We're a start-up putting telepresence robots on hospital isolation wards. I want you to design ours: a free-standing wheeled robot with a screen for a face. A nurse drives it over a wireless link, so a doctor or family can talk to a patient without anyone suiting up. We need the first few in nurses' hands soon, then 30 a year. Parts and shop work should stay under $6,000 each. We're a small robot workshop with two fitters, and no single tool may cost over $1,500.

It has to pass between beds, so at most 500 mm wide, 400 mm deep and 1.6 m tall, with the middle of the screen 1.1 to 1.45 m up. The picture should be at least 150 mm wide. The face should turn 50° to each side and nod 20° up and down without the base moving. Keep it under 45 kg, as two people lift it into a van. It should do 0.6 m/s, stop within half a metre on the level, take 1:12 ramps and cross 10 mm door sills. Plan on a 24 V system, 80 W average draw and 5.5 hours on a charge.

If power fails it must stay put on a ramp, yet a nurse must be able to wheel it away, even with a flat battery. It must notice feet and stair edges ahead, and have a stop anyone can hit. It gets wiped with disinfectant between rooms. No loose cables outside and nowhere to trap a finger. Patients mustn't get at the electronics, but our technician should reach the plugs without taking the covers off.

# The design

**What could tip it**

A screen at bed-visitor height on a footprint of 500 x 400 mm makes a tall, narrow machine. Tipping decides the layout before anything else does, so the heavy things go low.

The usual choice is two drive wheels in the middle with castors before and behind. At the 400 mm depth limit, castors would touch the floor about 140 mm each way. At the foot of a 1:12 ramp the front one stands 12 mm up, and rigid drive wheels would hang 6 mm off the floor. That calls for suspension, and a small castor would also meet every sill first. I leave the front castor out. Two 170 mm drive wheels lead and two 75 mm castors follow. The axle lies 72 mm ahead of the middle, which puts the tyre's front at 157 mm, just inside the skin at 163 mm.

The price is a short forward margin, so weight must sit at the rear. Battery, converters, computer, router and amplifier all go behind the middle, and the three aluminium plates get windows at the front. The floor plate is 8 mm steel, low down. I estimate the centre of mass 400 mm high and 83 mm behind the axle, which gives atan(83/400) = 11.7° of slope. A 1:12 ramp is 4.8°.

**Drive and brakes**

Each motor with gearhead, brake and encoder is 136 mm long. End to end, a pair needs 272 mm, and the bearing blocks leave 204 mm between them. Using the full 500 mm width would give only 264 mm. So the motors lie side by side above the axle and drive it by toothed belts, 16 to 24 teeth. With the 25:1 gearhead that is 37.5:1, or 80 rpm at the wheel and 0.71 m/s.

At 37.5 kg a 1:12 ramp pulls 31 N, which is 1.3 N m a wheel. The motor's 0.19 N m x 37.5 x 0.75 gives 5.3 N m, and I rate the drive at 2.5. Braking is the delicate side. The castors lift when the floor force reaches 368 N x 83/400 = 76 N, or 3.2 N m a wheel. The driver is therefore limited to 0.8 A when braking, about 2.5 N m. It gives 8 N m only forward, for sills.

Spring-applied brakes of 0.05 N m hold at least 0.05 x 37.5 = 1.9 N m a wheel without current. A button on the rear lifts them while it is held. A small reserve battery of 21.6 V and 0.3 Ah feeds the two 5 W brakes for about 39 minutes when the main one is dead.

The 12 mm steel axle runs in two 6001 bearings in one milled bore. With all the weight on the drive wheels, 184 N acts 55 mm outside the outer bearing. That is 10 N m, or 60 MPa in the axle.

**A body without moulds**

Moulded shells would look good, but their tools break the tool limit many times over. Thirty a year suits flat sheet. The body is a square with round corners: white 3 mm ABS, laser-cut and rolled hot over a form, with flat black ABS strips covering the joints. All the white corners have the same 102 mm inside radius, so one form serves nine sheets. Screw holes are 3.8 mm for M3, because rolled sheet scatters. Of the body, only the shoulder is double-curved; it is vacuum formed over a tool.

Inside, 20 mm aluminium profile stands between laser-cut plates. A folded sheet column would fix the shelves' heights in its blank, whereas the profile's slots take a nut at any height.

A long flat strip is a poor column. Screwed to plates 695 mm apart, bare 3 mm sheet buckles at about 12 N, and warming would bow it. Two ribs cemented on edge raise that to about 2.1 kN.

The side strips of the column are doors with key locks. Each opens a slot 101 mm wide between the white panels, enough to reach the column's plugs. A folded liner and a bonded box tube stiffen each door, and a magnet holds its foot.

**Seeing the floor**

A scanner inside the body needs a clear view, so I leave a 48 mm gap between base and column, open at the front. The four spacers stand behind the scanner's centre. A black band closes the sides and rear and carries four sonars. Open between the band's ends, the gap would let a hand reach the leads and the scanner's plug, so a black wall stands across it there, cut out round the scanner. It leaves slots of 6 mm at most and, being in line with the band's ends, takes nothing from the view. Two floor sensors look forward and down from the gap's ceiling, and one looks behind.

The stop button stands upright in the rear shoulder, so a blow goes down near the castors. A printed tube on the top plate takes the load off the dome. The button's two contacts act on separate relays.

**The neck**

Pan could be direct, but the leads must pass through the axis. A servo beside a hollow shaft, with 30 to 60 tooth gears, leaves a 16 mm bore. It gives 1.4 N m rated and 7.4 N m peak; swinging the head, at most 0.015 kg m², up to 60°/s in 0.15 s asks about 0.1 N m. A 50 N push on the screen puts about 180 N on the upper 6805 bearing, which is rated in kilonewtons. The travel is ±60°, with a hard stop at 65°, so leads can twist and no slip ring is needed.

Tilt uses the same servo, direct, which saves a second type. The head's weight pulls an estimated 0.30 N m when level and 0.59 N m at 25° down. A torsion spring of 10.7 N mm a degree, wound up 27°, gives 0.29 and 0.56 N m there. That leaves the servo at most 0.1 N m of its rated 0.8, by estimate. Whether its drag holds the head without current is to be tested; if not, it needs a brake. A saddle of 26 mm radius fills the yoke's window; the window's edge sweeps over it 0.7 mm away, too little for a finger.

Head shells, yoke and neck post are printed in nylon powder: hollow shapes with bosses, at 30 a year, with no tool.

**Power, leads and assembly**

The 25.6 V, 20 Ah pack holds 512 Wh, and 80 W for 5.5 hours takes 440. Battery, switch, charging socket and fuses are wired on one steel tray at the bench. It slides in through a rear hatch held by four screws, is held by two pins and two thumb screws, and is connected by one keyed plug. Leads rise through grommets in the gap. Only USB, 12 V and the servo bus pass the neck.

With two fitters, I split the work into bench units: axles, motors, deck, column, pan unit, battery tray, doors and face. They go together from the floor plate up, then skin, head and wheels. The driver's current limits are set last, and checked on every robot.

**Check against the brief**

- Size: met. 440 mm wide over the wheels, 394 mm deep over the anti-tip feet, 1,400 mm tall and about 1,406 with the head tilted back.
- Screen: met. Its middle is at 1,288 mm, moving between about 1,260 and 1,303 with tilt; the picture is 172 mm wide.
- Face: met, ±60° and ±25°.
- Mass: met, 37.5 kg of 45. Grips for the lift into a van are still to be designed, as the only handles sit on the doors.
- Speed: met, 0.71 m/s.
- Stopping on the level: met by calculation. The weakest case, power lost, gives 45 N and 1.2 m/s², so 0.21 m plus 0.07 m of delay.
- Ramps: met for drive torque, standing and holding (1.9 against 1.3 N m).
- Sills of 10 mm: open, and to be tested. From a standstill the castors ask at least 143 N x 25.5/27.5 = 132 N, or 5.6 N m a wheel. Forward there are 8, if the tyres grip; backing, the driver's 1.7 N m fall short. Larger castors and another backing limit must be worked out.
- Run time: met with a new pack at 80 W, 512 Wh against 440. Below 86% of its capacity it falls short, and the pack must be replaced.
- Wheeling away with a flat battery: the held button keeps the brakes released for about 39 minutes in all, by calculation; the push that it takes to turn the geared motors is to be tested.
- Stop button: met for anyone standing beside or behind it, missed from the front, where it lies behind the head. A second one must stand upright in the front shoulder, where a blow falls ahead of the axle. As far forward as the first is back, it stands 56 mm ahead, and 368 N x 83/56 = 545 N lifts the castors. With the robot leaning on its front feet, the button is about 74 mm before their tips, and 58 N m / 0.074 m, about 790 N, pushes it over. A hard blow is to be tested. Still to be worked out are the dome's forming tool, the top plate, which has a window there, and a way for the lead past the loudspeaker.
- Feet and stair edges: to be tested.
- Disinfectant: to be tested on ABS and paint. The vents and the open gap allow wiping, not spraying.
- Cables and finger gaps: met for leads. None runs outside the covers, and the wall shuts off those in the gap. Finger gaps are missed at the wheels: 21 mm between turning tyre and side strip admits a finger, so guards must be added. Gaps are then to be tested over the whole robot.
- Locked electronics, plugs in reach: met in the column, through the side doors. Reach is missed in the base, the shoulder and the head, whose plugs lie behind screwed covers. The hatch must become a hinged door with a key lock; how it hinges, as it wraps round both corners, is to be worked out, and reach past the drawn battery tray is to be tried. In the gap the wall keeps patients from the plugs, but the technician too: reach is missed there, as the column must be lifted off.
- Cost, and the $1,500 tool limit: not costed. Flat sheet, the shared corner form, printed shells and one servo type serve them. Prices, fitters' hours and delivery times are needed before release, for the first few and for 30 a year.
- Wireless link: Wi-Fi and an LTE router are aboard. Their reach on the ward is to be tested, and a stop when the link drops must be worked out.

The weak spot is tipping. With the wheels held, 30 N m lifts the castors, which is only about 29 N at shoulder height. Backward it takes hardly more when the castors point forward. On wheels and castors alone it would then fall, and I estimate that wheels blocked dead at full speed would bring it to the edge of falling. So three anti-tip feet of 6 mm steel hang from the floor plate, two at the front and one at the rear between the castors, with their tips 197 mm from the middle. A 1:12 ramp rises 10 mm under the front ones, as much as a sill, so they hang 15 mm up.

The robot leans 7° forward or 9° back before they touch. Its 368 N then act 158 mm behind the front tips, or 124 mm before the rear one. So it takes 58 N m to tip it forward and 46 N m backward, about 56 and 44 N at shoulder height. Slantwise it takes less: over one tyre and a castor swung inward, the weight acts only 97 mm inside the edge. That is 36 N m, or about 34 N, and no foot catches it. Side feet or castors further apart must be designed before release. To fall forward, the centre of mass must rise 38 mm instead of 11, so by calculation blocked wheels at full speed don't throw it over. A sudden push tips it sooner than a slow one; that is to be tested, and may ask for ballast. It must not be leant on, and it slows to 0.3 m/s when the floor sensors see anything. The front feet stand 31 mm before the skin, at the height of a shoe, so their corners are round. If power failed while it ran down a 1:12 ramp at full speed, it would gain speed until the brakes grip and need about 0.9 m to stop. So a tilt sensor on the power board slows it to 0.3 m/s there, which leaves about 0.23 m, or 0.45 m if ballast brings it to 45 kg. Its routes should have no step over 10 mm, and none that it must back over, until tests say otherwise.

The model that follows doesn't have these changes yet: the second stop button, the hinged hatch, wheel guards, lifting grips, larger castors, and side feet or castors further apart. The button, the guards and the support against slantwise tipping must be in, and the feet tested, before it goes to a ward. May your technician unscrew the shoulder's and the head's covers, and lift off the column for the plugs in the gap?

design.py (build123d, millimetres) builds the pieces and their assembly, and ends with product, the parts list, where each made piece names the folder of its shop programs. Its other words: bodies: what moves as one, the first standing still; joins: how the copies of a body hold; joints: a tree, each at 0 in the pose drawn; stops: copies that meet at the end of a range; couples: gears, screws, belts and cables; rolls: how it runs on the floor; springs: their two ends; cables: drawn only; order: each copy with the way it comes from, and how far; show: about six seconds of the product at work; along: threaded on before the wire is fixed; yearly: how many are made in a year; spec: the ratings, loads, sizes and flows of such a product; drives: what moves each axis. Part 1 of 5:

FILE: design.py
"""Hospital telepresence robot: two braked, belt-driven wheels, two castors, a column with locking side doors, and a screen head that pans and tilts."""
from functools import cache
from math import acos, asin, atan, cos, degrees, hypot, pi, radians, sin, sqrt, tan

from build123d import *


# ---------------------------------------------------------------- body: a square with round corners
FLAT = 58  # half of a flat side
CORNER_R = 102  # of the plates; the panels wrap round it
SKIN_T = 3
PLATE_HALF = FLAT + CORNER_R
PANEL_HALF = PLATE_HALF + SKIN_T  # outside of the white panels and the dome
STRIP_PLAY, SKIN_HOLE = 0.4, 3.8  # take up the scatter of cut and rolled sheet
SKIN = PANEL_HALF + STRIP_PLAY  # inside of the black strips
LAND = 50  # half of the plates' lands, which fill the gap between two panels
PANEL_TUCK = 7.5  # straight edge of a panel, under a strip
STRIP_W = 114
STRIP_SCREW_X = 42
RIB_X, RIB_DEPTH, RIB_END_DEPTH, RIB_TAPER, RIB_PLAY = 45, 30, 12, 60, 2  # two ribs behind the front and the rear strip, between the panels' edges
PLATE_T = 8

SKIRT_Z = 58
FLOOR_Z = 102
DECK_Z = 268
GAP_H = 48
TOP_Z = 1025
SEAM_Z, SEAM_GAP = 1039, 0.8
STRIP_TOP = 1050
FLOOR_TOP = FLOOR_Z + PLATE_T
GAP_Z = DECK_Z + PLATE_T + SKIN_T
COLUMN_Z = GAP_Z + GAP_H
FOOT_Z = COLUMN_Z + SKIN_T
FOOT_TOP = FOOT_Z + PLATE_T
FLOOR_ROW, DECK_ROW, FOOT_ROW, TOP_ROW = (z + PLATE_T / 2 for z in (FLOOR_Z, DECK_Z, FOOT_Z, TOP_Z))  # heights of the skin screws

# Skin screws round a corner, in degrees from the front or the rear
FLOOR_FRONT_ANGLES = (6, 45)
REAR_ANGLES, HATCH_ANGLES = (54, 78), (42,)
HATCH_SWEEP, HATCH_SEAM = 48, 0.6  # the hatch reaches so far round both rear corners, and opens 267 wide
HATCH_Z = 80  # its lower edge clears the swivelling castors
DECK_ANGLES = (13, 45, 77)
FOOT_ANGLES = (45,)
TOP_ANGLES = (5, 85)
NOTCH_ANGLE, NOTCH_TOP = 68, 160  # where the axle leaves a front panel
FRONT, RIGHT, REAR, LEFT = range(4)

DOME_TOP, DOME_T = 1157, 2.4
DOME_R, DOME_SHOULDER_R, DOME_DRAFT = 183, 30, 3
DOME_FLAT_R, DOME_HOLE = 55, 64

# ---------------------------------------------------------------- frame
PROFILE, PROFILE_CORE, PROFILE_LIP, PROFILE_TAP = 20, 8, 1.8, 16
POSTS = [(-90, -134), (90, -134), (-130, 70), (130, 70)]  # clear of the belts, and of the battery's way out
UPRIGHT_AT = 110
UPRIGHTS = [(sx * UPRIGHT_AT, sy * UPRIGHT_AT) for sx in (-1, 1) for sy in (-1, 1)]
ANGLE_LEG, ANGLE_T, ANGLE_HOLE = 28, 4.5, 18
SPACER_D, SPACER_L, SPACER_TAP = 16, GAP_H + 2 * SKIN_T, 14
GAP_SPACERS = [(-120, -25), (120, -25), (-50, 120), (50, 120)]  # behind the scanner's view
LINER_SCREWS = [(sx * 100, sy * 95) for sx in (-1, 1) for sy in (-1, 1)]
RISER_X, RISER_Y, GROMMET_D, GROMMET_BORE = 55, -14, 30, 16
RISERS = [(-RISER_X, RISER_Y), (RISER_X, RISER_Y)]
BAND_HALF, BAND_FRONT = 152, -50
BAND_H, BAND_TAB_W, BAND_TAB_H, BAND_TAB_Y = GAP_H - 0.5, 20, 2.7, -25
GAP_WALL_TAB_X, GAP_WALL_MOUTH = 110, 68  # the mouth clears the scanner by 0.9
THIN_T, SHEET_T = 2, 3  # bent sheet; the inside radius is the thickness
SHELF_LOW, SHELF_HIGH = 520, 760
SHELF_W, SHELF_LIP = 196, 30
SHELF_SCREW_DROP, SHELF_PLAY = 20, 0.6
NUT_BALL_X, NUT_DIMPLE_D, NUT_DIMPLE_DEPTH = 8, 2.5, 0.2  # the spring balls of the slot nuts click into dimples at the height of each shelf
LANE_Y, LANE_L, LANE_W = -25, 170, 26  # cable slot of the shelves
# Windows (size, middle) take weight from before the axle
DECK_WINDOWS, FOOT_WINDOW, TOP_WINDOW, WINDOW_R = ((54, 80), [(s * 61, -82) for s in (-1, 1)]), ((124, 92), (0, -94)), ((170, 70), (0, -105)), 15

# ---------------------------------------------------------------- wheel drive; x is measured outward along the axle
WHEEL_D, WHEEL_W, TYRE_T = 170, 28, 12
AXLE_Y, AXLE_Z = -72, WHEEL_D / 2
TYRE_X, WHEEL_BOSS_D, WHEEL_BOSS_L = 187, 62, 36
HUB_FLANGE_D, HUB_FLANGE_T, HUB_BARREL_D, HUB_BARREL_L = 58, 12, 26, 14
HUB_PILOT_D, HUB_PILOT_L, HUB_PCD, HUB_SCREWS, WHEEL_GRIP = 28, 12, 46, 6, 30
BEARINGS = {"6001": (12, 28, 8, 17.1), "6805": (25, 37, 7, 28.8), "686": (6, 13, 5, 8.2)}  # bore, outside, width, inner ring
SEAT_GRIP, PLASTIC_GRIP = 0.01, 0.05  # interference: m5 shafts in rings that turn, and a ring in plastic; metal housings are H7
DOWEL_GRIP = 0.02  # a dowel is pressed into one piece and slips into the other
DOWEL_FLOAT = 1  # the second dowel of a pair slips into a slot that points at the first and is so much longer than wide: it only stops the turning
WAVE_FITTED = 1  # room for the wave washer behind one outer ring of each pair of bearings; it takes up 0.5 either way
AXLE_D, AXLE_BORE, AXLE_BEARING_W, _ = BEARINGS["6001"]
AXLE_COLLAR_D, AXLE_END_PLAY, AXLE_TAP, SLIP = 15, 0.5, 13, 0.03
SLEEVE_D, SLEEVE_L = 16, 8
KEY_W, KEY_L, KEY_SEAT, KEYWAY_TO = 4, 14, 2.5, 7.8  # DIN 6885
BLOCK_X, BLOCK_L, BLOCK_W, BLOCK_BELOW, BLOCK_LIP, BLOCK_LIP_D = 102, 48, 56, 19, 2, 24
BLOCK_ABOVE = FLOOR_Z - AXLE_Z
BLOCK_SCREWS = [(x, s * 21) for x in (10, 30) for s in (-1, 1)]  # along the axle, across it
BLOCK_DOWELS = [(20, s * 21) for s in (-1, 1)]
BLOCK_TAP, DOWEL_D, DOWEL_L = 10, 4, 16
DOWEL_SEAT = DOWEL_L - PLATE_T + 1
COVER_SCREWS = [(sx * 11, sy * 19) for sx in (-1, 1) for sy in (-1, 1)]
COVER_TAP = 7
BELT_PITCH, BELT_W, BELT_CENTRES, BELT_LEAN = 5, 15, 99.8, 16  # HTD 300-5M
MOTOR_TEETH, AXLE_TEETH, PULLEY_W = 16, 24, 20  # the small pulley leaves the motor's screws free
MOTOR_X, MOTOR_L, MOTOR_PCD, MOTOR_PILOT, MOTOR_SHAFT = 70, 136, 35, 22, 8
MOTOR_KEY_W, MOTOR_KEYWAY_TO = 3, 5.4  # DIN 6885
MOTOR_PLUGS, MOTOR_PLUG_R = {"power": -98, "brake": -113, "encoder": -129}, 25
MOTOR_Y, MOTOR_RISE = BELT_CENTRES * sin(radians(BELT_LEAN)), BELT_CENTRES * cos(radians(BELT_LEAN))
BRACKET_W, BRACKET_H, BRACKET_FLANGE, BRACKET_TENSION = 104, 104, 22, 6
BRACKET_SCREWS = [(-12, s * 40) for s in (-1, 1)]
GUARD_X, GUARD_Y, GUARD_W, GUARD_DEPTH = 68, 5, 72, 42.5
BELT_WINDOW_W, BELT_PASS, PULLEY_PLAY = 62, 6, 3  # the belt, 3.7 thick, passes the free end of the pulley in the window
GUARD_SCREWS = [(GUARD_X - 6, s * 22) for s in (-1, 1)]
SHIELD, SHIELD_FOOT, SHIELD_SCREW_XS = (130, 112), (38, 28), (13, 31)  # the belt's guard on the floor plate
INNER_BEARING_X = BLOCK_X + BLOCK_LIP + WAVE_FITTED
OUTER_BEARING_X = BLOCK_X + BLOCK_L - AXLE_BEARING_W
PULLEY_X = INNER_BEARING_X - SLEEVE_L - PULLEY_W
HUB_X = BLOCK_X + BLOCK_L + SLEEVE_L
WHEEL_X = HUB_X + HUB_BARREL_L + HUB_FLANGE_T
HUB_L = HUB_BARREL_L + HUB_FLANGE_T + HUB_PILOT_L
AXLE_X = PULLEY_X + AXLE_END_PLAY
AXLE_L = HUB_X + HUB_L - AXLE_END_PLAY - AXLE_X
KEY_XS = (PULLEY_X + PULLEY_W / 2 + 1, HUB_X + HUB_BARREL_L)

CASTOR_X, CASTOR_Y, CASTOR_D, CASTOR_TRAIL, CASTOR_HOLES, CASTOR_PLATE_T = 62, 120, 75, 22, 46, 2.5
# Anti-tip feet: x, and front (-1) or rear (1); the rear one's leg stands clear of both swivelling castors
TIP_FEET = [(-40, -1), (40, -1), (0, 1)]
TIP_FOOT_W, TIP_FOOT_T, TIP_FOOT_Z, TIP_FOOT_SCREW_YS = 20, 6, 15, (120, 138)
TIP_FOOT_YS = (112, 159, 197)  # the flange's end, the leg's outer face and the tip

# ---------------------------------------------------------------- battery, boards and bought units; the heavy ones lie at the rear, far from the axle
BATTERY, BATTERY_PLUGS = (184, 140, 116), {"main": (-22, -58), "charge": (-37, -40)}  # the plugs are on its top
TRAY_L, TRAY_LIP, TRAY_CORNER, STRAP_W, STRAP_PLAY, PAD_T, PAD_FITTED = 232, 10, 24, 50, 0.5, 6, 4
STRAP_STUDS = [(sx * 106, sy * 14) for sx in (-1, 1) for sy in (-1, 1)]
TRAY_PINS, TRAY_PIN_D, TRAY_PIN_L, TRAY_MOUTH = [(s * 104, -50) for s in (-1, 1)], 7, 2.5, 16  # the tray's slots run home under their heads
TRAY_SCREWS = [(s * 104, 40) for s in (-1, 1)]
WALL_Y, WALL_W, WALL_TOP = 155, 140, 266  # the tray's rear wall, which carries switch, sockets and fuses behind the hatch
BATTERY_Y = WALL_Y - THIN_T - STRAP_PLAY - BATTERY[1] / 2
RESERVE, RESERVE_AT, RESERVE_HOLES = (24, 56, 66), (-136, 24), 40  # the small battery that frees the brakes of a dead robot
BOARD_TRAY, BOARD_TRAY_Z = (190, 102), FLOOR_TOP + BRACKET_H
STANDOFF_L, STANDOFF_D, BOARD_T = 8, 4.2, 1.6
POWER_BOARD, POWER_BOARD_X, POWER_BOARD_HOLES = (120, 100), 32, (110, 90)
POWER_SOCKETS = {"battery": (50, 28), "driver": (-50, 28), "column": (27, 7), "serial": (-53, 7), "stop": (-53, -9), "release": (-53, -27), "left brake": (-43, -44),
                 "right brake": (-33, -44), "servo relay": (-23, -44), "charger": (-13, -44), "sonar": (0, -44), "left drop": (14, -44), "rear drop": (27, -44),
                 "right drop": (40, -44), "computer": (59, -28), "reserve": (-30, -13)}
NANO_USB, NANO_USB_Z = 24, 6  # the USB socket of a controller, from the middle of its pins and above the board
DRIVER, DRIVER_X, DRIVER_HOLES, DRIVER_H = (52, 74), -63, (44, 66), 12
DRIVER_SOCKETS = {"supply": (13, 23), "right motor": (0, 23), "right encoder": (-13, 23), "serial": (13, -23), "left motor": (0, -23), "left encoder": (-13, -23)}
SERVICE_BOARD, SERVICE_BOARD_Y, SERVICE_BOARD_HOLES = (140, 64), -78, (130, 54)
SERVICE_SOCKETS = {"supply": (-61, -8), "router": (-32, -25), "head": (-14, -25), "amplifier": (6, -25), "servos": (46, -26), "computer": (-68, 13), "fan": (24, 26), "relay": (50, 26)}
SCANNER_Y, SCANNER_D, SCANNER_H, SCANNER_HOLES, SCANNER_PLUG_Z = -70, 77, 39, 42, 11
SONAR_Z, SONAR_L, SONAR_SIDE_Y, SONAR_REAR_X, SONAR_D = GAP_Z + GAP_H / 2, 30, 20, 25, 16
DROP, DROP_HOLES, DROP_EAR_T, DROP_LEAD_D = (20, 18, 12), 30, 3, 10
DROP_ANGLE, DROP_INSET, REAR_DROP_Z = 15, 14, 356  # two under the ceiling of the gap, round the front corners, and one on the rear strip
CONVERTERS, CONVERTER_HOLES, CONVERTER_H, CONVERTER_PLUG_Y = {19: (44, 61), 12: (-44, 61)}, 76, 36, 22
COMPUTER, COMPUTER_Y, VESA = (117, 112, 51), 60, 75
COMPUTER_SOCKETS = {"supply": (-45, 14), "scanner": (28, 14), "controller": (45, 14), "network": (-45, 36), "head": (-6, 36), "neck": (10, 36), "sound": (40, 36)}
ROUTER, ROUTER_AT, ROUTER_HOLES = (90, 80, 28), (-48, 70), (70, 60)
AMPLIFIER, AMPLIFIER_AT, AMPLIFIER_HOLES = (70, 60, 24), (58, 80), (54, 44)
AMPLIFIER_SOCKETS = {"supply": (-20, 15), "speaker": (0, -15), "earphones": (20, 15)}
PLUG_H = 4
# On the tray's wall, as seen from behind: one row above the battery, so that every terminal has the whole bay before it
ROW_Z, SWITCH_D, CHARGE_D, POLE = 251, 19, 16, 3.6  # the poles lie so far above and below the middle
SWITCH_AT, CHARGE_AT, TRAY_SOCKET_AT = (-18, ROW_Z), (16, ROW_Z), (-52, ROW_Z)
FUSES = [(51, ROW_Z + s * 7) for s in (1, -1)]  # main, charge
SWITCH_L, SWITCH_ROOM = 20, 10  # the hatch leaves room for a finger and the charger's plug
FUSE_HOLDER, FUSE_BLADE, FUSE_HOLES, FUSE_TERMINAL_X = (34, 10, 18), (11, 4, 6), 24, 11
TRAY_SOCKET, TRAY_SOCKET_MOUTH, TRAY_SOCKET_DEPTH = (32, 16, 18), 6, 13
STOP_Y, STOP_Z, STOP_D, STOP_L, STOP_HEAD_D = 128, 1132, 22, 40, 40  # upright in the rear shoulder, so that a blow on it goes down over the castors
STOP_BOSS_R, STOP_BOSS_H, STOP_BOSS_DRAFT, STOP_BOSS_EDGE, STOP_BOSS_ROOT = 26, 70, 4, 6.4, 3  # formed in the dome; its flat top lies at STOP_Z
STOP_HOLE, STOP_SEAL_T, STOP_SEAL_FITTED = 22.4, 1, 0.8
STOP_BRACKET_D, STOP_BRACKET_T, STOP_EARS, STOP_PLAY = 40, 4, 60, 0.5
STOP_BRACKET_SCREWS = [(s * STOP_EARS / 2, STOP_Y) for s in (-1, 1)]
RELEASE_Z, RELEASE_D = 700, 16  # the button that frees the brakes, for wheeling it by hand
JACK_Z, JACK_D, JACK_L = 920, 8, 18
FAN, FAN_T, FAN_Z, FAN_HOLES, INLET_Z = 80, 25, 850, 71.5, 410

# ---------------------------------------------------------------- loudspeaker and doors
SPEAKER_Z, RING_D, RING_H, RING_BORE, RING_TAP = 968, 105, 11, 58, 7
SPEAKER_HOLE, SPEAKER_PCD, SPEAKER_FLANGE_D, SPEAKER_FLANGE_T, SPEAKER_DEPTH = 80, 90, 100, 1.5, 44
SPEAKER_FLATS = 87  # the flanges pass between the strip's ribs
CONE_D, BOX_D, BOX_L, BOX_FLANGE_T, PRINT_T = 75, 82, 62, 5.5, 2.5
HANDLE_Z, HANDLE_CENTRES, HANDLE_BAR, HANDLE_PROUD = 693, 96, 10, 33
LOCK_Z, LOCK_D, LOCK_FLATS, LOCK_L, LOCK_SQUARE = 1000, 19, 16, 21, 7
CAM_L, CAM_W, STRIKE_PLAY = 31, 20, 0.7
KEY_EYE, KEY_RING_R = (0, -4, 10), 10
PIVOT_X, PIVOT_Y, PIVOT_D, PIVOT_L, PIVOT_WASHER_T = 146, 74, 6, 10, 1.6
ARM_R, ARM_W, DOOR_SWING, SPOKE_ANGLE = 35, 8, 90, -162
DOOR_PIN_R, DOOR_SLOT_W = 16, 6  # a dowel in each arm ends the swing in a slot of the plate
ARM_SCREW_YS = (18, 32)
ARM_ZS = (FOOT_TOP + PIVOT_WASHER_T, TOP_Z - PIVOT_WASHER_T - PLATE_T)
LINER_W, LINER_DEPTH, LINER_TONGUE_W, LINER_FLANGE_ZS = 88, 14, 76, (360, 975)
LINER_ZS = (FOOT_TOP + 1, TOP_Z - 1)
STIFFENER, STIFFENER_WALL, STIFFENER_ACCESS = (30, 15), 2, 9
CATCH, CATCH_Y, CATCH_FOOT_T, CATCH_HOLES, CATCH_PLATE_T = (10, 30, 12), -22, 3, 18, 1
CATCH_X = SKIN - THIN_T - CATCH_PLATE_T

# ---------------------------------------------------------------- neck
PAN_RANGE, PAN_STOP, TILT_RANGE, TILT_STOP = 60, 65, 25, 30
PAN_STOP_R, GLAND_D, GLAND_BORE = 47, 20, 9.5
NECK_SPACERS = [*[(sx * 48, sy * 48) for sx in (-1, 1) for sy in (-1, 1)], (0, -PAN_STOP_R)]  # the last is the pan's hard stop too
NECK_DECK_Z = TOP_Z + PLATE_T + SPACER_L
HOUSING_Z = NECK_DECK_Z + SHEET_T
HOUSING_L = DOME_TOP - DOME_T - HOUSING_Z
PAN_D, PAN_BORE, PAN_BEARING_W, _ = BEARINGS["6805"]
HOUSING_D, HOUSING_FLANGE_D, HOUSING_FLANGE_T, HOUSING_LIP, HOUSING_LIP_D = 56, 84, 6, 3, 33
HOUSING_PCD, HOUSING_TAP, DOME_PCD, PIN_D, PIN_L = 47, 9, 75, 3, 8
PIN_SEAT = PIN_L - SHEET_T + 1
SHAFT_Z, SHAFT_TOP, SHAFT_FLANGE_D, SHAFT_FLANGE_T, SHAFT_SHOULDER_D, SHAFT_BORE = 1057, DOME_TOP + 7, 62, 5, 28.5, 16
PAN_SLIP, PAN_RELIEF_D, PAN_LAND, PAN_RAMP = 0.01, 24.4, 3, 5  # the lower bearing slides on (g6); a land beside each bearing centres the sleeve
CLIP_GROOVE_D, CLIP_GROOVE_W, CLIP_PLAY = 23.9, 1.3, 0.2  # DIN 471
UPPER_BEARING_Z = HOUSING_Z + HOUSING_L - HOUSING_LIP - WAVE_FITTED - PAN_BEARING_W
PAN_SLEEVE_L = UPPER_BEARING_Z - HOUSING_Z - PAN_BEARING_W
MODULE, GEAR_TEETH, PINION_TEETH, BACKLASH = 1, 60, 30, 0.1
PAN_SERVO_HOLE = 2.6  # drilled in one set-up with the dowels' hole and slot: the centre distance strays 0.15 at most, and the teeth bear 0.27
GEAR_Z, GEAR_HUB_D, GEAR_HUB_L, GEAR_W = 1061, 40, 13, 8
SET_SCREW_Z, DIMPLE_D, DIMPLE_DEPTH = 4.5, 4.1, 0.8  # the set screws seat in dimples of the shaft
STOP_PLATE_D, STOP_PLATE_PCD, LUG_W, LUG_R = 57, 48.5, 12, 53
GEAR_L = HOUSING_Z - GEAR_Z
PAN_SERVO_Y = MODULE * (GEAR_TEETH + PINION_TEETH) / 2
SERVO_W, SERVO_L, SERVO_T, SERVO_NOSE = 28.5, 46.5, 34, 11.25  # X-series bus servo
SERVO_FACE_HOLES = [(sx * 11, y) for sx in (-1, 1) for y in (-8, 32)]
SERVO_SIDE_HOLES = [(y, z) for y in (4, 28) for z in (-11, -23)]
HORN_D, HORN_T, HORN_PCD, HORN_HOLES, HORN_PILOT_D = 20.5, 2, 16, 8, 8
PINION_L = HOUSING_Z - HORN_T - GEAR_Z - GEAR_HUB_L

TILT_Z = 1214
POST_W, POST_DEPTH, POST_R, POST_ABOVE, POST_BASE_D, POST_BASE_T = 51, 39, 5, 15, 66, 4
POST_SCREWS = [(sx * 14, sy * 23.5) for sx in (-1, 1) for sy in (-1, 1)]
TILT_SERVO_X, DUCT_X = 24.5, -15
TILT_PIN_D, TILT_BORE, TILT_BEARING_W, _ = BEARINGS["686"]
TILT_FLANGE_D, TILT_FLANGE_T, TILT_FLANGE_PCD, TILT_RECESS = 32, 2, 25, 4  # of the pin in the left ear
TILT_SPIGOT_D, TILT_SPIGOT_L, TILT_MANDREL_D = 18, 2, 10
# The spring round the pin bears the head's weight: 0.30 N m level, 0.59 at 25 degrees down. The rest, 0.1 N m at most, is less than the servo's drag
TILT_WIRE, TILT_COIL_D, TILT_COIL_L, TILT_LEG_R, TILT_LEG_L, TILT_LEG_ROOM = 1.9, 13.5, 11.8, 10, 4, (24, 3)
TILT_SPRING_HOLE, SPRING_HOLE_D = (0, -TILT_COIL_D / 2), 2.1
COLLAR_D, COLLAR_TOP_D, COLLAR_Z, COLLAR_H, COLLAR_SCREW_Y = 106, 52, DOME_TOP + 1, 20, 26
EAR_X, EAR_R, YOKE_W = TILT_SERVO_X + HORN_T, 20, 90
YOKE_DROP, YOKE_T, YOKE_REAR, UPSTAND_T, UPSTAND_H = 7, 4.5, 40, 7, 44
UPSTAND_SCREWS = [(sx * 18, z) for sx in (-1, 1) for z in (24, 38)]
HORN_GRIP = 6
SADDLE_R, SADDLE_ZS, SADDLE_PLAY, SADDLE_SLOT, SADDLE_GRIP = 26, (-15, 18), 0.4, (17.5, 33), 5  # the finger guard on the post

# ---------------------------------------------------------------- head; heights are above the tilt axis
# Sections from front to back: y, half width, crown, chin
FACE_ROWS = [(-58, 119, 175, 7), (-55, 126, 181, 2), (-50, 131, 185, -1), (-44, 133, 186, -2), (-36, 132, 186, -2)]
BACK_ROWS = [FACE_ROWS[-1], (-18, 125, 182, -2), (0, 117, 175, -2), (18, 108, 165, -2), (31, 98, 153, 0), (39, 86, 139, 7), (43, 72, 125, 18)]
FACE_Y, SPLIT_Y, BROW_R, JAW_R = FACE_ROWS[0][0], FACE_ROWS[-1][0], 24, 17
SCREEN, SCREEN_Z = (172, 97), 74
RECESS, RECESS_Z, RECESS_STEP, RECESS_DEPTH = (206, 116), 73, 2, 3.5  # from a chamfered edge, a broad mitred bevel runs down to the screen
BROW_LEAN, CAMERA_RIM = 9, 2.5  # the forehead leans back from a crease at the height of the camera
DISPLAY, DISPLAY_T, DISPLAY_HOLES, DISPLAY_Y = (190, 112), 6, (112, 70), -51
DISPLAY_PLUG_X, DISPLAY_PLUG_ZS, GASKET_T, GASKET_FITTED = 72, (66, 84), 3, 2
CAMERA, CAMERA_Z, CAMERA_HOLES, CAMERA_PLUG_DEPTH = (99, 23, 20), 146, 45, 12
CARRIER_Y = SPLIT_Y - THIN_T
CARRIER_W, CARRIER_ZS, TONGUE_W, TONGUE_TOP = 216, (14, 132), 96, 160
CARRIER_SCREWS = [(sx * 102, SCREEN_Z + sz * 43) for sx in (-1, 1) for sz in (-1, 1)]
SHELL_SCREWS = [(sx * 78, SCREEN_Z + sz * 39) for sx in (-1, 1) for sz in (-1, 1)]
MIC, MIC_Y, MIC_Z, MIC_HOLES, MIC_PITCH = (76, 14, 6), -19, 171, 40, 20  # the bar hangs under a pad in the shell's crown
MIC_DUCT_D, MIC_SEAL_D, MIC_SEAL_T, MIC_SEAL_FITTED = 2.5, 9, 2, 1.4
HEAD_HUB, HEAD_HUB_Z, HEAD_HUB_HOLES = (84, 40, 12), 84, 70
HEAD_HUB_SOCKETS = {"computer": (DUCT_X, -10), "supply": (DUCT_X - 12, -10), "video": (30, -12), "touch": (24, 0), "camera": (20, 12), "microphones": (-10, 12)}

PITCH = {2: 0.4, 2.5: 0.45, 3: 0.5, 4: 0.7, 5: 0.8, 6: 1}
CLEAR = {2: 2.4, 2.5: 2.9, 3: 3.4, 4: 4.5, 5: 5.5, 6: 6.6}
SINK = {5: 11.2}  # ISO 10642 head
CLINCH = {3: (4.2, 6.3, 1.5), 4: (5.4, 7.9, 2)}  # shank, body, height
INSERT_D, INSERT_L = 4, 5  # heat-set insert M3
UP, DOWN = (Align.CENTER, Align.CENTER, Align.MIN), (Align.CENTER, Align.CENTER, Align.MAX)


# ================================================================ features and places
class Profile(BaseSketchObject):
    """Half section of a turned piece through points (r, z), or (r, z, chamfer)."""

    def __init__(self, *points, mode=Mode.ADD):
        corners = []
        for before, point, after in zip((points[-1], *points), points, (*points[1:], points[0])):
            at = Vector(point[:2])
            corners += [at + (Vector(p[:2]) - at).normalized() * point[2] for p in (before, after)] if len(point) > 2 else [at]
        super().__init__(Face(Wire.make_polygon(corners)), mode=mode)


class Drilled(BasePartObject):
    """A hole that runs down -z from its place, stepped as (d, to depth); point ends it in the drill's cone."""

    def __init__(self, *steps, point=False, sink=0):
        r = steps[0][0] / 2
        corners, top = [(0, 1), *([(sink / 2, 1), (sink / 2, 0)] if sink else [])], r - sink / 2 if sink else 1
        for d, depth in steps:
            corners, top = [*corners, (d / 2, top), (d / 2, -depth)], -depth
        corners.append((0, top - point * steps[-1][0] / 2 / tan(radians(59))))
        super().__init__(Solid.revolve(Face(Wire.make_polygon([(r, 0, z) for r, z in corners])), 360, Axis.Z), mode=Mode.SUBTRACT)


class Tapped(Drilled):
    """A blind thread, drilled three pitches deeper than it is tapped."""

    def __init__(self, d, depth):
        super().__init__((d, depth), (d - PITCH[d], depth + 3 * PITCH[d]), point=True)


def aim(point, way):
    """A place whose z points that way."""
    return Location(Plane(origin=point, z_dir=way))


def grid(size, at=(0, 0)):
    return [(at[0] + sx * size[0] / 2, at[1] + sy * size[1] / 2) for sx in (-1, 1) for sy in (-1, 1)]


def circle_of(pcd, count=4, start=45):
    return [(pcd / 2 * cos(radians(start + 360 * k / count)), pcd / 2 * sin(radians(start + 360 * k / count))) for k in range(count)]


def above(points, z):
    return [Pos(x, y, z) for x, y in points]


def below(points, z):
    return [Pos(x, y, z) * Rot(180, 0, 0) for x, y in points]


def on_side(side, x, z, out=0):
    """On a flat side of the body: x to the right as seen from outside, y up, z outward."""
    return Rot(0, 0, 90 * side) * Pos(x, -SKIN - out, z) * Rot(90, 0, 0)


def on_corners(angles, z, out=0, ends=(-1, 1)):
    """Round the corners at the front (-1) and the rear (1), z outward."""
    ways = [(sx, sy, Vector(sx * sin(radians(a)), sy * cos(radians(a)))) for sy in ends for sx in (-1, 1) for a in angles]
    return [aim(Vector(sx * FLAT, sy * FLAT, z) + way * (CORNER_R + out), way) for sx, sy, way in ways]


def on_lands(sides, z, out=0, middle=False):
    return [on_side(side, x, z, out) for side in sides for x in (-STRIP_SCREW_X, *[0] * middle, STRIP_SCREW_X)]


def on_wall(x, z, out=0):
    """On the rear wall of the battery tray, as on a side."""
    return on_side(REAR, x, z, WALL_Y - SKIN + out)


def both_drives(points):
    """Points (outward, across) of the right drive, and of the left one, which is the same turned half round."""
    return [(s * x, AXLE_Y + s * y) for s in (1, -1) for x, y in points]


def on_axle(side, x):
    """On the right (1) or left (-1) axle: z outward, x down."""
    return Pos(0, AXLE_Y, AXLE_Z) * Rot(0, 0, 90 - 90 * side) * Pos(x, 0, 0) * Rot(0, 90, 0)


def on_motor(side, x):
    return on_axle(side, x) * Pos(-MOTOR_RISE, MOTOR_Y)


def pulley_r(teeth):
    return teeth * BELT_PITCH / (2 * pi) - 0.57


FLOOR_BLOCK_SCREWS = both_drives([(BLOCK_X + x, y) for x, y in BLOCK_SCREWS])
FLOOR_DOWELS = both_drives([(BLOCK_X + x, y) for x, y in BLOCK_DOWELS])
FLOOR_BRACKET_SCREWS = both_drives([(MOTOR_X + x, y) for x, y in BRACKET_SCREWS])
FLOOR_GUARD_SCREWS = both_drives(GUARD_SCREWS)
FLOOR_SHIELD_SCREWS = both_drives([(BLOCK_X + x, 0) for x in SHIELD_SCREW_XS])
FLOOR_TRAY_PINS, FLOOR_TRAY_SCREWS, FLOOR_STRAP_STUDS = ([(x, BATTERY_Y + y) for x, y in points] for points in (TRAY_PINS, TRAY_SCREWS, STRAP_STUDS))
RESERVE_SCREWS = [(RESERVE_AT[0], RESERVE_AT[1] + s * RESERVE_HOLES / 2) for s in (-1, 1)]
CASTOR_SCREWS = [p for s in (1, -1) for p in grid((CASTOR_HOLES, CASTOR_HOLES), (s * CASTOR_X, CASTOR_Y))]
TIP_FOOT_SCREWS = [(x, s * y) for x, s in TIP_FEET for y in TIP_FOOT_SCREW_YS]
FRONT_DROPS = [Pos(s * FLAT, -FLAT) * Rot(0, 0, s * DROP_ANGLE) * Pos(0, DROP_INSET - CORNER_R) for s in (1, -1)]
DROP_EARS = [(s * DROP_HOLES / 2, 0) for s in (-1, 1)]
DROP_LEADS = [tuple(at.position)[:2] for at in FRONT_DROPS]
DROP_SCREWS = [tuple((at * Pos(*ear)).position)[:2] for at in FRONT_DROPS for ear in DROP_EARS]
CATCH_SCREWS = [(s * (CATCH_X - 1.5 * CATCH[0]), CATCH_Y + t * CATCH_HOLES / 2) for s in (1, -1) for t in (-1, 1)]
SCANNER_SCREWS = grid((SCANNER_HOLES, SCANNER_HOLES), (0, SCANNER_Y))
CONVERTER_SCREWS = [(x + s * CONVERTER_HOLES / 2, y) for x, y in CONVERTERS.values() for s in (-1, 1)]
ANGLE_SCREWS = [(x * (1 - (PROFILE / 2 + ANGLE_HOLE) / UPRIGHT_AT), y) for x, y in UPRIGHTS]
PIVOTS = [(PIVOT_X, PIVOT_Y), (-PIVOT_X, PIVOT_Y)]
BASE_STANDOFFS = grid(POWER_BOARD_HOLES, (POWER_BOARD_X, AXLE_Y)) + grid(DRIVER_HOLES, (DRIVER_X, AXLE_Y))
SERVICE_STANDOFFS = grid(SERVICE_BOARD_HOLES, (0, SERVICE_BOARD_Y))
COMPUTER_SCREWS = grid((VESA, VESA), (0, COMPUTER_Y))
UNIT_SCREWS = grid(ROUTER_HOLES, ROUTER_AT) + grid(AMPLIFIER_HOLES, AMPLIFIER_AT)
PAN_SERVO_SCREWS = [(x, PAN_SERVO_Y + y) for x, y in SERVO_FACE_HOLES]
HOUSING_DOWELS = circle_of(HOUSING_PCD, 2, 0)
SHAFT_SCREWS = [*POST_SCREWS, (0, COLLAR_SCREW_Y)]
DISPLAY_SCREWS = grid(DISPLAY_HOLES, (0, SCREEN_Z))
CAMERA_SCREWS = [(s * CAMERA_HOLES / 2, CAMERA_Z) for s in (-1, 1)]
HEAD_HUB_SCREWS = [(s * HEAD_HUB_HOLES / 2, HEAD_HUB_Z) for s in (-1, 1)]
MIC_SCREWS = [(s * MIC_HOLES / 2, MIC_Y) for s in (-1, 1)]
MIC_PORTS = [(MIC_PITCH * (k - 1.5), MIC_Y) for k in range(4)]
BASE_LANDS = (FRONT, RIGHT, LEFT)
REAR_EDGE = on_corners(REAR_ANGLES + HATCH_ANGLES, PLATE_T / 2, ends=[1])
FLOOR_EDGE = [*on_corners(FLOOR_FRONT_ANGLES, PLATE_T / 2, ends=[-1]), *REAR_EDGE, *on_lands(BASE_LANDS, PLATE_T / 2)]
DECK_EDGE = [*on_corners(DECK_ANGLES, PLATE_T / 2, ends=[-1]), *REAR_EDGE, *on_lands(BASE_LANDS, PLATE_T / 2, middle=True)]
FOOT_EDGE = [*on_corners(FOOT_ANGLES, PLATE_T / 2), *on_lands((FRONT, REAR), PLATE_T / 2)]
TOP_EDGE = [*on_corners(TOP_ANGLES, PLATE_T / 2), *on_lands((FRONT, REAR), PLATE_T / 2)]
EDGE_TAP = 8


# ================================================================ frame
@cache
def plate_outline(hatch=False):
    """The plates of the base have no land where the hatch lies."""
    with BuildSketch() as outline:
        RectangleRounded(2 * PLATE_HALF, 2 * PLATE_HALF, CORNER_R)
        RectangleRounded(2 * SKIN, 2 * LAND, 1)
        with Locations((0, -SKIN)):
            RectangleRounded(2 * LAND, SKIN if hatch else 2 * SKIN, 1, align=(Align.CENTER, Align.MIN))
    return outline.sketch


@cache
def door_slots():
    """The right and the left one; each ends where the dowel of the open door meets it."""
    end = SPOKE_ANGLE + DOOR_SWING - degrees((DOOR_SLOT_W - DOWEL_D) / 2 / DOOR_PIN_R)
    with BuildSketch() as slots:
        with Locations(PIVOTS[0]):
            SlotArc(Edge.make_circle(DOOR_PIN_R, start_angle=SPOKE_ANGLE - 2, end_angle=end), DOOR_SLOT_W)
        mirror(about=Plane.YZ)
    return slots.sketch


def make_floor_plate():
    with BuildPart() as plate:
        with BuildSketch():
            add(plate_outline(hatch=True))
            with Locations(*both_drives([(PULLEY_X + (PULLEY_W + PULLEY_PLAY - BELT_PASS) / 2, GUARD_Y)])):  # belt windows
                RectangleRounded(BELT_PASS + PULLEY_W + PULLEY_PLAY, BELT_WINDOW_W, 5, mode=Mode.SUBTRACT)
        extrude(amount=PLATE_T)
        for d, points in ((CLEAR[5], POSTS + FLOOR_BLOCK_SCREWS), (CLEAR[4], FLOOR_BRACKET_SCREWS + RESERVE_SCREWS), (DOWEL_D - DOWEL_GRIP, FLOOR_DOWELS),
                          (4, FLOOR_GUARD_SCREWS + FLOOR_SHIELD_SCREWS + FLOOR_TRAY_SCREWS), (5, FLOOR_TRAY_PINS), (6, CASTOR_SCREWS + TIP_FOOT_SCREWS)):
            with Locations(*points):
                Hole(d / 2)
        with Locations(*FLOOR_EDGE):
            Tapped(3, EDGE_TAP)
    return plate.part


def make_base_deck():
    with BuildPart() as deck:
        with BuildSketch():
            add(plate_outline(hatch=True))
            with Locations(*RISERS):
                Circle(GROMMET_D / 2 + 5, mode=Mode.SUBTRACT)
            with Locations(*DECK_WINDOWS[1]):
                RectangleRounded(*DECK_WINDOWS[0], WINDOW_R, mode=Mode.SUBTRACT)
        extrude(amount=PLATE_T)
        for d, points in ((CLEAR[6], GAP_SPACERS), (CLEAR[3], SCANNER_SCREWS), (4, LINER_SCREWS)):
            with Locations(*points):
                Hole(d / 2)
        with Locations(*above(POSTS, PLATE_T)):
            Drilled((CLEAR[5], PLATE_T), sink=SINK[5])
        with Locations(*DECK_EDGE):
            Tapped(3, EDGE_TAP)
    return deck.part


def make_foot_plate():
    with BuildPart() as plate:
        with BuildSketch():
            add(plate_outline())
            with Locations(*RISERS):
                Circle(GROMMET_D / 2 + 5, mode=Mode.SUBTRACT)
            with Locations(*DROP_LEADS):
                Circle(DROP_LEAD_D / 2, mode=Mode.SUBTRACT)
            with Locations(FOOT_WINDOW[1]):
                RectangleRounded(*FOOT_WINDOW[0], WINDOW_R, mode=Mode.SUBTRACT)
            add(door_slots(), mode=Mode.SUBTRACT)
        extrude(amount=PLATE_T)
        for d, points in ((CLEAR[6], GAP_SPACERS), (3, DROP_SCREWS), (4, LINER_SCREWS + CONVERTER_SCREWS + CATCH_SCREWS), (5, ANGLE_SCREWS + PIVOTS)):
            with Locations(*points):
                Hole(d / 2)
        with Locations(*below(UPRIGHTS, 0)):
            Drilled((CLEAR[5], PLATE_T), sink=SINK[5])
        with Locations(*FOOT_EDGE):
            Tapped(3, EDGE_TAP)
    return plate.part


def make_top_plate():
    cam_face = SKIN + SKIN_T - LOCK_L
    with BuildPart() as plate:
        with BuildSketch():
            add(plate_outline())
            Circle(GLAND_D / 2 + 0.25, mode=Mode.SUBTRACT)
            add(door_slots(), mode=Mode.SUBTRACT)
            with PolarLocations(98, 2):  # windows for air and leads
                RectangleRounded(56, 100, WINDOW_R, mode=Mode.SUBTRACT)
            with Locations(TOP_WINDOW[1]):
                RectangleRounded(*TOP_WINDOW[0], WINDOW_R, mode=Mode.SUBTRACT)
            with Locations((0, STOP_Y - STOP_BRACKET_D / 2)):
                RectangleRounded(100, 35, WINDOW_R, align=(Align.CENTER, Align.MAX), mode=Mode.SUBTRACT)
            with Locations((0, STOP_Y)):  # the stop button's lead
                Circle(STOP_D / 2, mode=Mode.SUBTRACT)
            with PolarLocations(cam_face + STRIKE_PLAY - PLATE_T / 2, 2):  # strikes of the locks
                RectangleRounded(PLATE_T, 48, 1, mode=Mode.SUBTRACT)
        extrude(amount=PLATE_T)
        for d, points in ((CLEAR[5], UPRIGHTS), (CLEAR[6], NECK_SPACERS), (5, PIVOTS), (4, STOP_BRACKET_SCREWS)):
            with Locations(*points):
                Hole(d / 2)
        with Locations(*TOP_EDGE):
            Tapped(3, EDGE_TAP)
    return plate.part


@cache
def profile_section():
    """20 x 20 aluminium profile with 6 mm slots."""
    face, lip, core = PROFILE / 2, PROFILE / 2 - PROFILE_LIP, PROFILE_CORE / 2
    slot = [(face + 1, 3), (lip, 3), (lip, 5.5), (core + 2.6, 5.5), (core, 2.9)]
    with BuildSketch() as section:
        RectangleRounded(PROFILE, PROFILE, 1.5)
        with PolarLocations(0, 4):
            Polygon(*slot, *[(x, -y) for x, y in slot[::-1]], align=None, mode=Mode.SUBTRACT)
        Circle((5 - PITCH[5]) / 2, mode=Mode.SUBTRACT)
    return section.sketch


def profile_bar(length, dimples=()):
    with BuildPart() as bar:
        extrude(profile_section(), length)
        with Locations(Pos(0, 0, length), Rot(180, 0, 0)):
            Drilled((5, PROFILE_TAP))
        for at in dimples:
            with Locations(at):
                Drilled((NUT_DIMPLE_D, NUT_DIMPLE_DEPTH), point=True)
    return bar.part


def make_base_post():
    return profile_bar(DECK_Z - FLOOR_TOP)


NUT_DIMPLES = [aim((0, s * PROFILE_CORE / 2, z - SHELF_SCREW_DROP + NUT_BALL_X - FOOT_TOP), (0, s, 0)) for s in (-1, 1) for z in (SHELF_LOW, SHELF_HIGH)]


def make_upright():
    return profile_bar(TOP_Z - FOOT_TOP, NUT_DIMPLES)


def make_spacer():
    with BuildPart() as spacer:
        with BuildSketch(Plane.XZ):
            Profile((0, 0), (SPACER_D / 2, 0, 0.5), (SPACER_D / 2, SPACER_L, 0.5), (0, SPACER_L))
        revolve(axis=Axis.Z)
        with Locations(Pos(0, 0, SPACER_L), Rot(180, 0, 0)):
            Tapped(6, SPACER_TAP)
    return spacer.part


def bent_strip(points, t):
    """Section of a sheet of thickness t, folded square along its middle line."""
    start, *corners = map(Vector, points)
    with BuildSketch() as section:
        with BuildLine():
            for corner, after in zip(corners, corners[1:]):
                run = Line(start, corner + (start - corner).normalized() * 1.5 * t)
                start = corner + (after - corner).normalized() * 1.5 * t
                TangentArc(run @ 1, start, tangent=run % 1)
            Line(start, corners[-1])
        trace(line_width=t)
    return section.sketch.clean()


def shelf(holes):
    """Its two lips hang down before and behind the uprights, the rear one with play."""
    reach, t = UPRIGHT_AT + PROFILE / 2, SHEET_T
    front, rear = -reach - t / 2, reach + SHELF_PLAY + t / 2
    with BuildPart() as tray:
        with BuildSketch(Plane.YZ):
            add(bent_strip([(front, -SHELF_LIP), (front, -t / 2), (rear, -t / 2), (rear, -SHELF_LIP)], t))
        extrude(amount=SHELF_W / 2, both=True)
        with Locations(*[(0, y, -SHELF_SCREW_DROP) for y in (front, rear)]):  # ears
            Box(2 * reach, t, 2 * (SHELF_LIP - SHELF_SCREW_DROP))
        with BuildSketch(Plane.XZ):
            with Locations(*[(s * UPRIGHT_AT, -SHELF_SCREW_DROP) for s in (-1, 1)]):
                Circle(CLEAR[5] / 2)
        extrude(amount=rear + t, both=True, mode=Mode.SUBTRACT)
        with BuildSketch():
            with Locations((0, LANE_Y)):
                SlotOverall(LANE_L, LANE_W)
            for d, points in holes:
                with Locations(*points):
                    Circle(d / 2)
        extrude(amount=-t, mode=Mode.SUBTRACT)
    return tray.part


def make_computer_shelf():
    return shelf([(CLEAR[4], COMPUTER_SCREWS)])


def make_upper_shelf():
    return shelf([(CLEAR[3], UNIT_SCREWS), (STANDOFF_D, SERVICE_STANDOFFS)])


def make_board_tray():
    with BuildPart() as tray:
        with BuildSketch():
            with Locations((0, AXLE_Y)):
                RectangleRounded(*BOARD_TRAY, 4)
            for d, points in ((CLEAR[4], FLOOR_BRACKET_SCREWS), (STANDOFF_D, BASE_STANDOFFS)):
                with Locations(*points):
                    Circle(d / 2, mode=Mode.SUBTRACT)
        extrude(amount=THIN_T)
    return tray.part


WALL_SCREWS = [(x + s * FUSE_HOLES / 2, z) for x, z in (*FUSES, TRAY_SOCKET_AT) for s in (-1, 1)]


def make_battery_tray():
    """A drawer: battery, strap, switch, sockets and fuses are wired on it at the bench, and slide in through the hatch as one."""
    t = THIN_T
    lip = BATTERY[1] / 2 + STRAP_PLAY + t / 2
    edge = lip - 1.5 * t
    with BuildPart() as tray:
        with BuildSketch() as floor:
            Rectangle(TRAY_L, 2 * edge)
            chamfer(floor.vertices().group_by(Axis.Y)[-1], TRAY_CORNER)
            for x, y in TRAY_PINS:  # slots with a lead-in
                with Locations((x, y - TRAY_MOUTH)):
                    SlotCenterToCenter(2 * TRAY_MOUTH, TRAY_PIN_D + 0.4, rotation=90, mode=Mode.SUBTRACT)
                Polygon((x - TRAY_MOUTH / 2, -edge), (x + TRAY_MOUTH / 2, -edge), (x, y), align=None, mode=Mode.SUBTRACT)
            for d, points in ((4, STRAP_STUDS), (CLEAR[4], TRAY_SCREWS)):
                with Locations(*points):
                    Circle(d / 2, mode=Mode.SUBTRACT)
        extrude(amount=t)
        with BuildSketch(Plane.YZ):  # front lip and rear wall
            add(bent_strip([(-lip, TRAY_LIP), (-lip, t / 2), (lip, t / 2), (lip, WALL_TOP - FLOOR_TOP)], t))
        extrude(amount=WALL_W / 2, both=True)
        with BuildSketch(Plane(Pos(0, -BATTERY_Y, -FLOOR_TOP) * on_wall(0, 0))):
            for d, points in ((CLEAR[3], WALL_SCREWS), (SWITCH_D + 0.3, [SWITCH_AT]), (CHARGE_D + 0.3, [CHARGE_AT])):
                with Locations(*points):
                    Circle(d / 2)
            with Locations(*FUSES):
                Rectangle(FUSE_BLADE[0] + 2, FUSE_BLADE[1] + 2)
        extrude(amount=-t, mode=Mode.SUBTRACT)
    return tray.part


def make_battery_strap():
    leg, top, t = BATTERY[0] / 2 + STRAP_PLAY + THIN_T / 2, BATTERY[2] + PAD_FITTED + THIN_T / 2, THIN_T
    with BuildPart() as strap:
        with BuildSketch(Plane.XZ):
            add(bent_strip([(-TRAY_L / 2, t / 2), (-leg, t / 2), (-leg, top), (leg, top), (leg, t / 2), (TRAY_L / 2, t / 2)], t))
        extrude(amount=STRAP_W / 2, both=True)
        with Locations(*STRAP_STUDS):
            Hole(CLEAR[4] / 2)
    return strap.part


def make_battery_pad():
    with BuildPart() as pad:
        with BuildSketch():
            RectangleRounded(BATTERY[0] - 20, STRAP_W - 4, 3)
        extrude(amount=PAD_T)
    return pad.part

def make_stop_bracket():
    """A tube on the top plate: it ends just under the dome's boss, and takes the blow on the stop button."""
    r, top = STOP_BRACKET_D / 2, STOP_Z - DOME_T - STOP_PLAY - TOP_Z - PLATE_T
    with BuildPart() as bracket:
        with BuildSketch():
            SlotCenterToCenter(STOP_EARS, 14)
            Circle(r - 1, mode=Mode.SUBTRACT)
            with GridLocations(STOP_EARS, 1, 2, 1):
                Circle(CLEAR[4] / 2, mode=Mode.SUBTRACT)
        extrude(amount=STOP_BRACKET_T)
        with BuildSketch(Plane.XZ):
            Profile((r - PRINT_T, 0), (r, 0), (r, top, 0.8), (r - PRINT_T, top, 0.3))
        revolve(axis=Axis.Z)
    return bracket.part


# ================================================================ skin
def panel(bottom, top, rows, notched=False, sweep=90):
    """A white corner about its own axis, from -y toward +x. rows: height and angles of its screws."""
    with BuildPart() as skin:
        with BuildSketch():
            Circle(CORNER_R + SKIN_T)
            Circle(CORNER_R, mode=Mode.SUBTRACT)
            Polygon((0, 0), (0, -SKIN), *circle_of(2 * SKIN, 1, sweep - 90), align=None, mode=Mode.INTERSECT)
            with Locations((0, -CORNER_R)):
                Rectangle(PANEL_TUCK, SKIN_T, align=Align.MAX)
            if sweep == 90:
                with Locations((CORNER_R, 0)):
                    Rectangle(SKIN_T, PANEL_TUCK, align=Align.MIN)
        extrude(amount=top - bottom)
        with Locations(*[Rot(0, 0, a) * Pos(0, -CORNER_R - SKIN_T, z - bottom) * Rot(90, 0, 0) for z, angles in rows for a in angles]):
            Drilled((SKIN_HOLE, SKIN_T + 1))
        if notched:
            with Locations(Rot(0, 0, NOTCH_ANGLE - 90)):
                Box(SKIN, SKIN, NOTCH_TOP - bottom, align=Align.MIN, mode=Mode.SUBTRACT)
    return skin.part


FRONT_BASE_PANEL = SKIRT_Z, GAP_Z, [(FLOOR_ROW, FLOOR_FRONT_ANGLES), (DECK_ROW, DECK_ANGLES)], True
REAR_BASE_PANEL = SKIRT_Z, GAP_Z, [(z, [90 - a for a in REAR_ANGLES]) for z in (FLOOR_ROW, DECK_ROW)], False, 90 - HATCH_SWEEP - HATCH_SEAM
HATCH_PORTS = [(SWITCH_D + SWITCH_ROOM, [SWITCH_AT]), (CHARGE_D + SWITCH_ROOM, [CHARGE_AT])]
COLUMN_PANEL = COLUMN_Z, SEAM_Z - SEAM_GAP, [(FOOT_ROW, FOOT_ANGLES), (TOP_ROW, TOP_ANGLES)]


def make_right_base_panel():
    return panel(*FRONT_BASE_PANEL)


def make_left_base_panel():
    with BuildPart() as skin:
        add(mirror(make_right_base_panel(), Plane.YZ, mode=Mode.PRIVATE))
    return skin.part


def make_rear_base_panel():
    return panel(*REAR_BASE_PANEL)


def make_left_rear_panel():
    with BuildPart() as skin:
        add(mirror(make_rear_base_panel(), Plane.YZ, mode=Mode.PRIVATE))
    return skin.part


def make_rear_hatch():
    """About the body's axis, facing -y. It carries no wires: four screws lay open the fuses, the tray's plug and the battery's way out."""
    with BuildPart() as hatch:
        with BuildSketch():
            with Locations((FLAT, -FLAT)):
                Circle(CORNER_R + SKIN_T)
                Circle(CORNER_R, mode=Mode.SUBTRACT)
                Polygon((0, 0), (0, -SKIN), *circle_of(2 * SKIN, 1, HATCH_SWEEP - 90), align=None, mode=Mode.INTERSECT)
            mirror(about=Plane.YZ)
            with Locations((0, -PLATE_HALF)):
                Rectangle(2 * FLAT, SKIN_T, align=(Align.CENTER, Align.MAX))
        extrude(amount=GAP_Z - HATCH_Z)
        with Locations(*[at for z in (FLOOR_ROW, DECK_ROW) for at in on_corners(HATCH_ANGLES, z - HATCH_Z, SKIN_T, [-1])]):
            Drilled((SKIN_HOLE, SKIN_T + 1))
        for d, points in HATCH_PORTS:
            with Locations(*[on_side(FRONT, x, z - HATCH_Z) for x, z in points]):
                Drilled((d, SKIN_T + 1))
    return hatch.part


def make_column_panel():
    return panel(*COLUMN_PANEL)


def strip(bottom, top, holes, vents=()):
    """A black strip lying flat, y up from its lower edge. holes: (d, points); vents: (length, height); heights are above the floor."""
    with BuildPart() as sheet:
        with BuildSketch():
            RectangleRounded(STRIP_W, top - bottom, 1, align=(Align.CENTER, Align.MIN))
            for d, points in holes:
                with Locations(*[(x, z - bottom) for x, z in points]):
                    Circle(d / 2, mode=Mode.SUBTRACT)
            for length, z in vents:
                with Locations((0, z - bottom)):
                    SlotOverall(length, 4.5, mode=Mode.SUBTRACT)
        extrude(amount=SKIN_T)
    return sheet.part


BASE_STRIP_SCREWS = [(0, DECK_ROW), *[(s * STRIP_SCREW_X, z) for s in (-1, 1) for z in (FLOOR_ROW, DECK_ROW)]]
COLUMN_STRIP_SCREWS = [(s * STRIP_SCREW_X, z) for s in (-1, 1) for z in (FOOT_ROW, TOP_ROW)]
HANDLE_SCREWS = [(0, HANDLE_Z + s * HANDLE_CENTRES / 2) for s in (-1, 1)]
REAR_DROP_SCREWS = [(x, REAR_DROP_Z) for x, _ in DROP_EARS]
DOOR_SCREWS = [(y, z + PLATE_T / 2) for z in ARM_ZS for y in ARM_SCREW_YS]


def make_base_strip():
    return strip(SKIRT_Z, GAP_Z, [(SKIN_HOLE, BASE_STRIP_SCREWS)])


def make_switch_strip():
    return strip(HATCH_Z, GAP_Z, HATCH_PORTS)


def make_front_strip():
    speaker = [(x, SPEAKER_Z + z) for x, z in circle_of(SPEAKER_PCD)]
    return strip(COLUMN_Z, STRIP_TOP, [(SKIN_HOLE, COLUMN_STRIP_SCREWS), (CLEAR[3], speaker), (SPEAKER_HOLE, [(0, SPEAKER_Z)])])


def make_rear_strip():
    outlet = [(round(2 * sqrt((FAN / 2 - 2) ** 2 - (9 * k) ** 2)), FAN_Z + 9 * k) for k in range(-3, 4)]
    inlet = [(FAN - 4, INLET_Z + 9 * k) for k in range(-3, 4)]
    return strip(COLUMN_Z, STRIP_TOP, [(SKIN_HOLE, COLUMN_STRIP_SCREWS), (CLEAR[4], grid((FAN_HOLES, FAN_HOLES), (0, FAN_Z))),
                                       (RELEASE_D + 0.3, [(0, RELEASE_Z)]), (JACK_D + 0.3, [(0, JACK_Z)]), (CLEAR[3], REAR_DROP_SCREWS), (DROP_LEAD_D, [(0, REAR_DROP_Z)])], outlet + inlet)


RIB_L = TOP_Z - FOOT_TOP - 2 * RIB_PLAY


def make_strip_rib():
    """Cemented on edge, from the foot plate to the top plate. It is of the strip's own plastic, so that warmth doesn't bend the two."""
    half = [(0, RIB_L / 2), (RIB_END_DEPTH, RIB_L / 2), (RIB_DEPTH, RIB_L / 2 - RIB_TAPER)]
    with BuildPart() as rib:
        with BuildSketch():
            Polygon(*[(x, -y) for x, y in half], *half[::-1], align=None)
        extrude(amount=SKIN_T)
    return rib.part


def make_door():
    return strip(COLUMN_Z, STRIP_TOP, [(SKIN_HOLE, DOOR_SCREWS), (CLEAR[4], HANDLE_SCREWS), (LOCK_D + 0.3, [(0, LOCK_Z)])])


def make_door_liner():
    """A channel behind the door, drilled for either hand; y up from the door's lower edge."""
    side, t = (LINER_W - THIN_T) / 2, THIN_T
    with BuildPart() as liner:
        with BuildSketch(Plane.XZ.offset(COLUMN_Z - LINER_FLANGE_ZS[1])):
            add(bent_strip([(-side, -LINER_DEPTH), (-side, -t / 2), (side, -t / 2), (side, -LINER_DEPTH)], t))
        extrude(amount=LINER_FLANGE_ZS[1] - LINER_FLANGE_ZS[0])
        with Locations((0, LINER_ZS[0] - COLUMN_Z)):
            Box(LINER_TONGUE_W, LINER_ZS[1] - LINER_ZS[0], t, align=(Align.CENTER, Align.MIN, Align.MAX))
        with BuildSketch():
            with Locations((0, LOCK_Z - COLUMN_Z)):  # keeps the lock from turning
                Circle(LOCK_D / 2 + 0.15)
                Rectangle(LOCK_FLATS + 0.3, 2 * LOCK_D, mode=Mode.INTERSECT)
            for d, points in ((SKIN_HOLE, [(s * x, z) for s in (-1, 1) for x, z in DOOR_SCREWS]), (CLEAR[4], HANDLE_SCREWS)):
                with Locations(*[(x, z - COLUMN_Z) for x, z in points]):
                    Circle(d / 2)
        extrude(amount=-t, mode=Mode.SUBTRACT)
    return liner.part


STIFFENER_L = LINER_FLANGE_ZS[1] - LINER_FLANGE_ZS[0]
STIFFENER_HOLES = {d: [aim((x, s * STIFFENER[1] / 2, z - LINER_FLANGE_ZS[0]), (0, s, 0)) for x, z in HANDLE_SCREWS] for d, s in ((CLEAR[4], -1), (STIFFENER_ACCESS, 1))}


def make_door_stiffener():
    """A closed tube bonded into the liner, so that the lock at the top holds the door's foot too. The handle's screws clamp its outer wall."""
    with BuildPart() as tube:
        with BuildSketch():
            Rectangle(*STIFFENER)
            Rectangle(*[side - 2 * STIFFENER_WALL for side in STIFFENER], mode=Mode.SUBTRACT)
        extrude(amount=STIFFENER_L)
        for d, spots in STIFFENER_HOLES.items():
            with Locations(*spots):
                Drilled((d, STIFFENER_WALL + 1))
    return tube.part


ARM_PAD_X, ARM_PAD_T = SKIN - THIN_T - PIVOT_X, 10
ARM_HOLES = [aim((ARM_PAD_X, y - PIVOT_Y, PLATE_T / 2), (1, 0, 0)) for y in ARM_SCREW_YS]
DOOR_PIN = circle_of(2 * DOOR_PIN_R, 1, SPOKE_ANGLE)
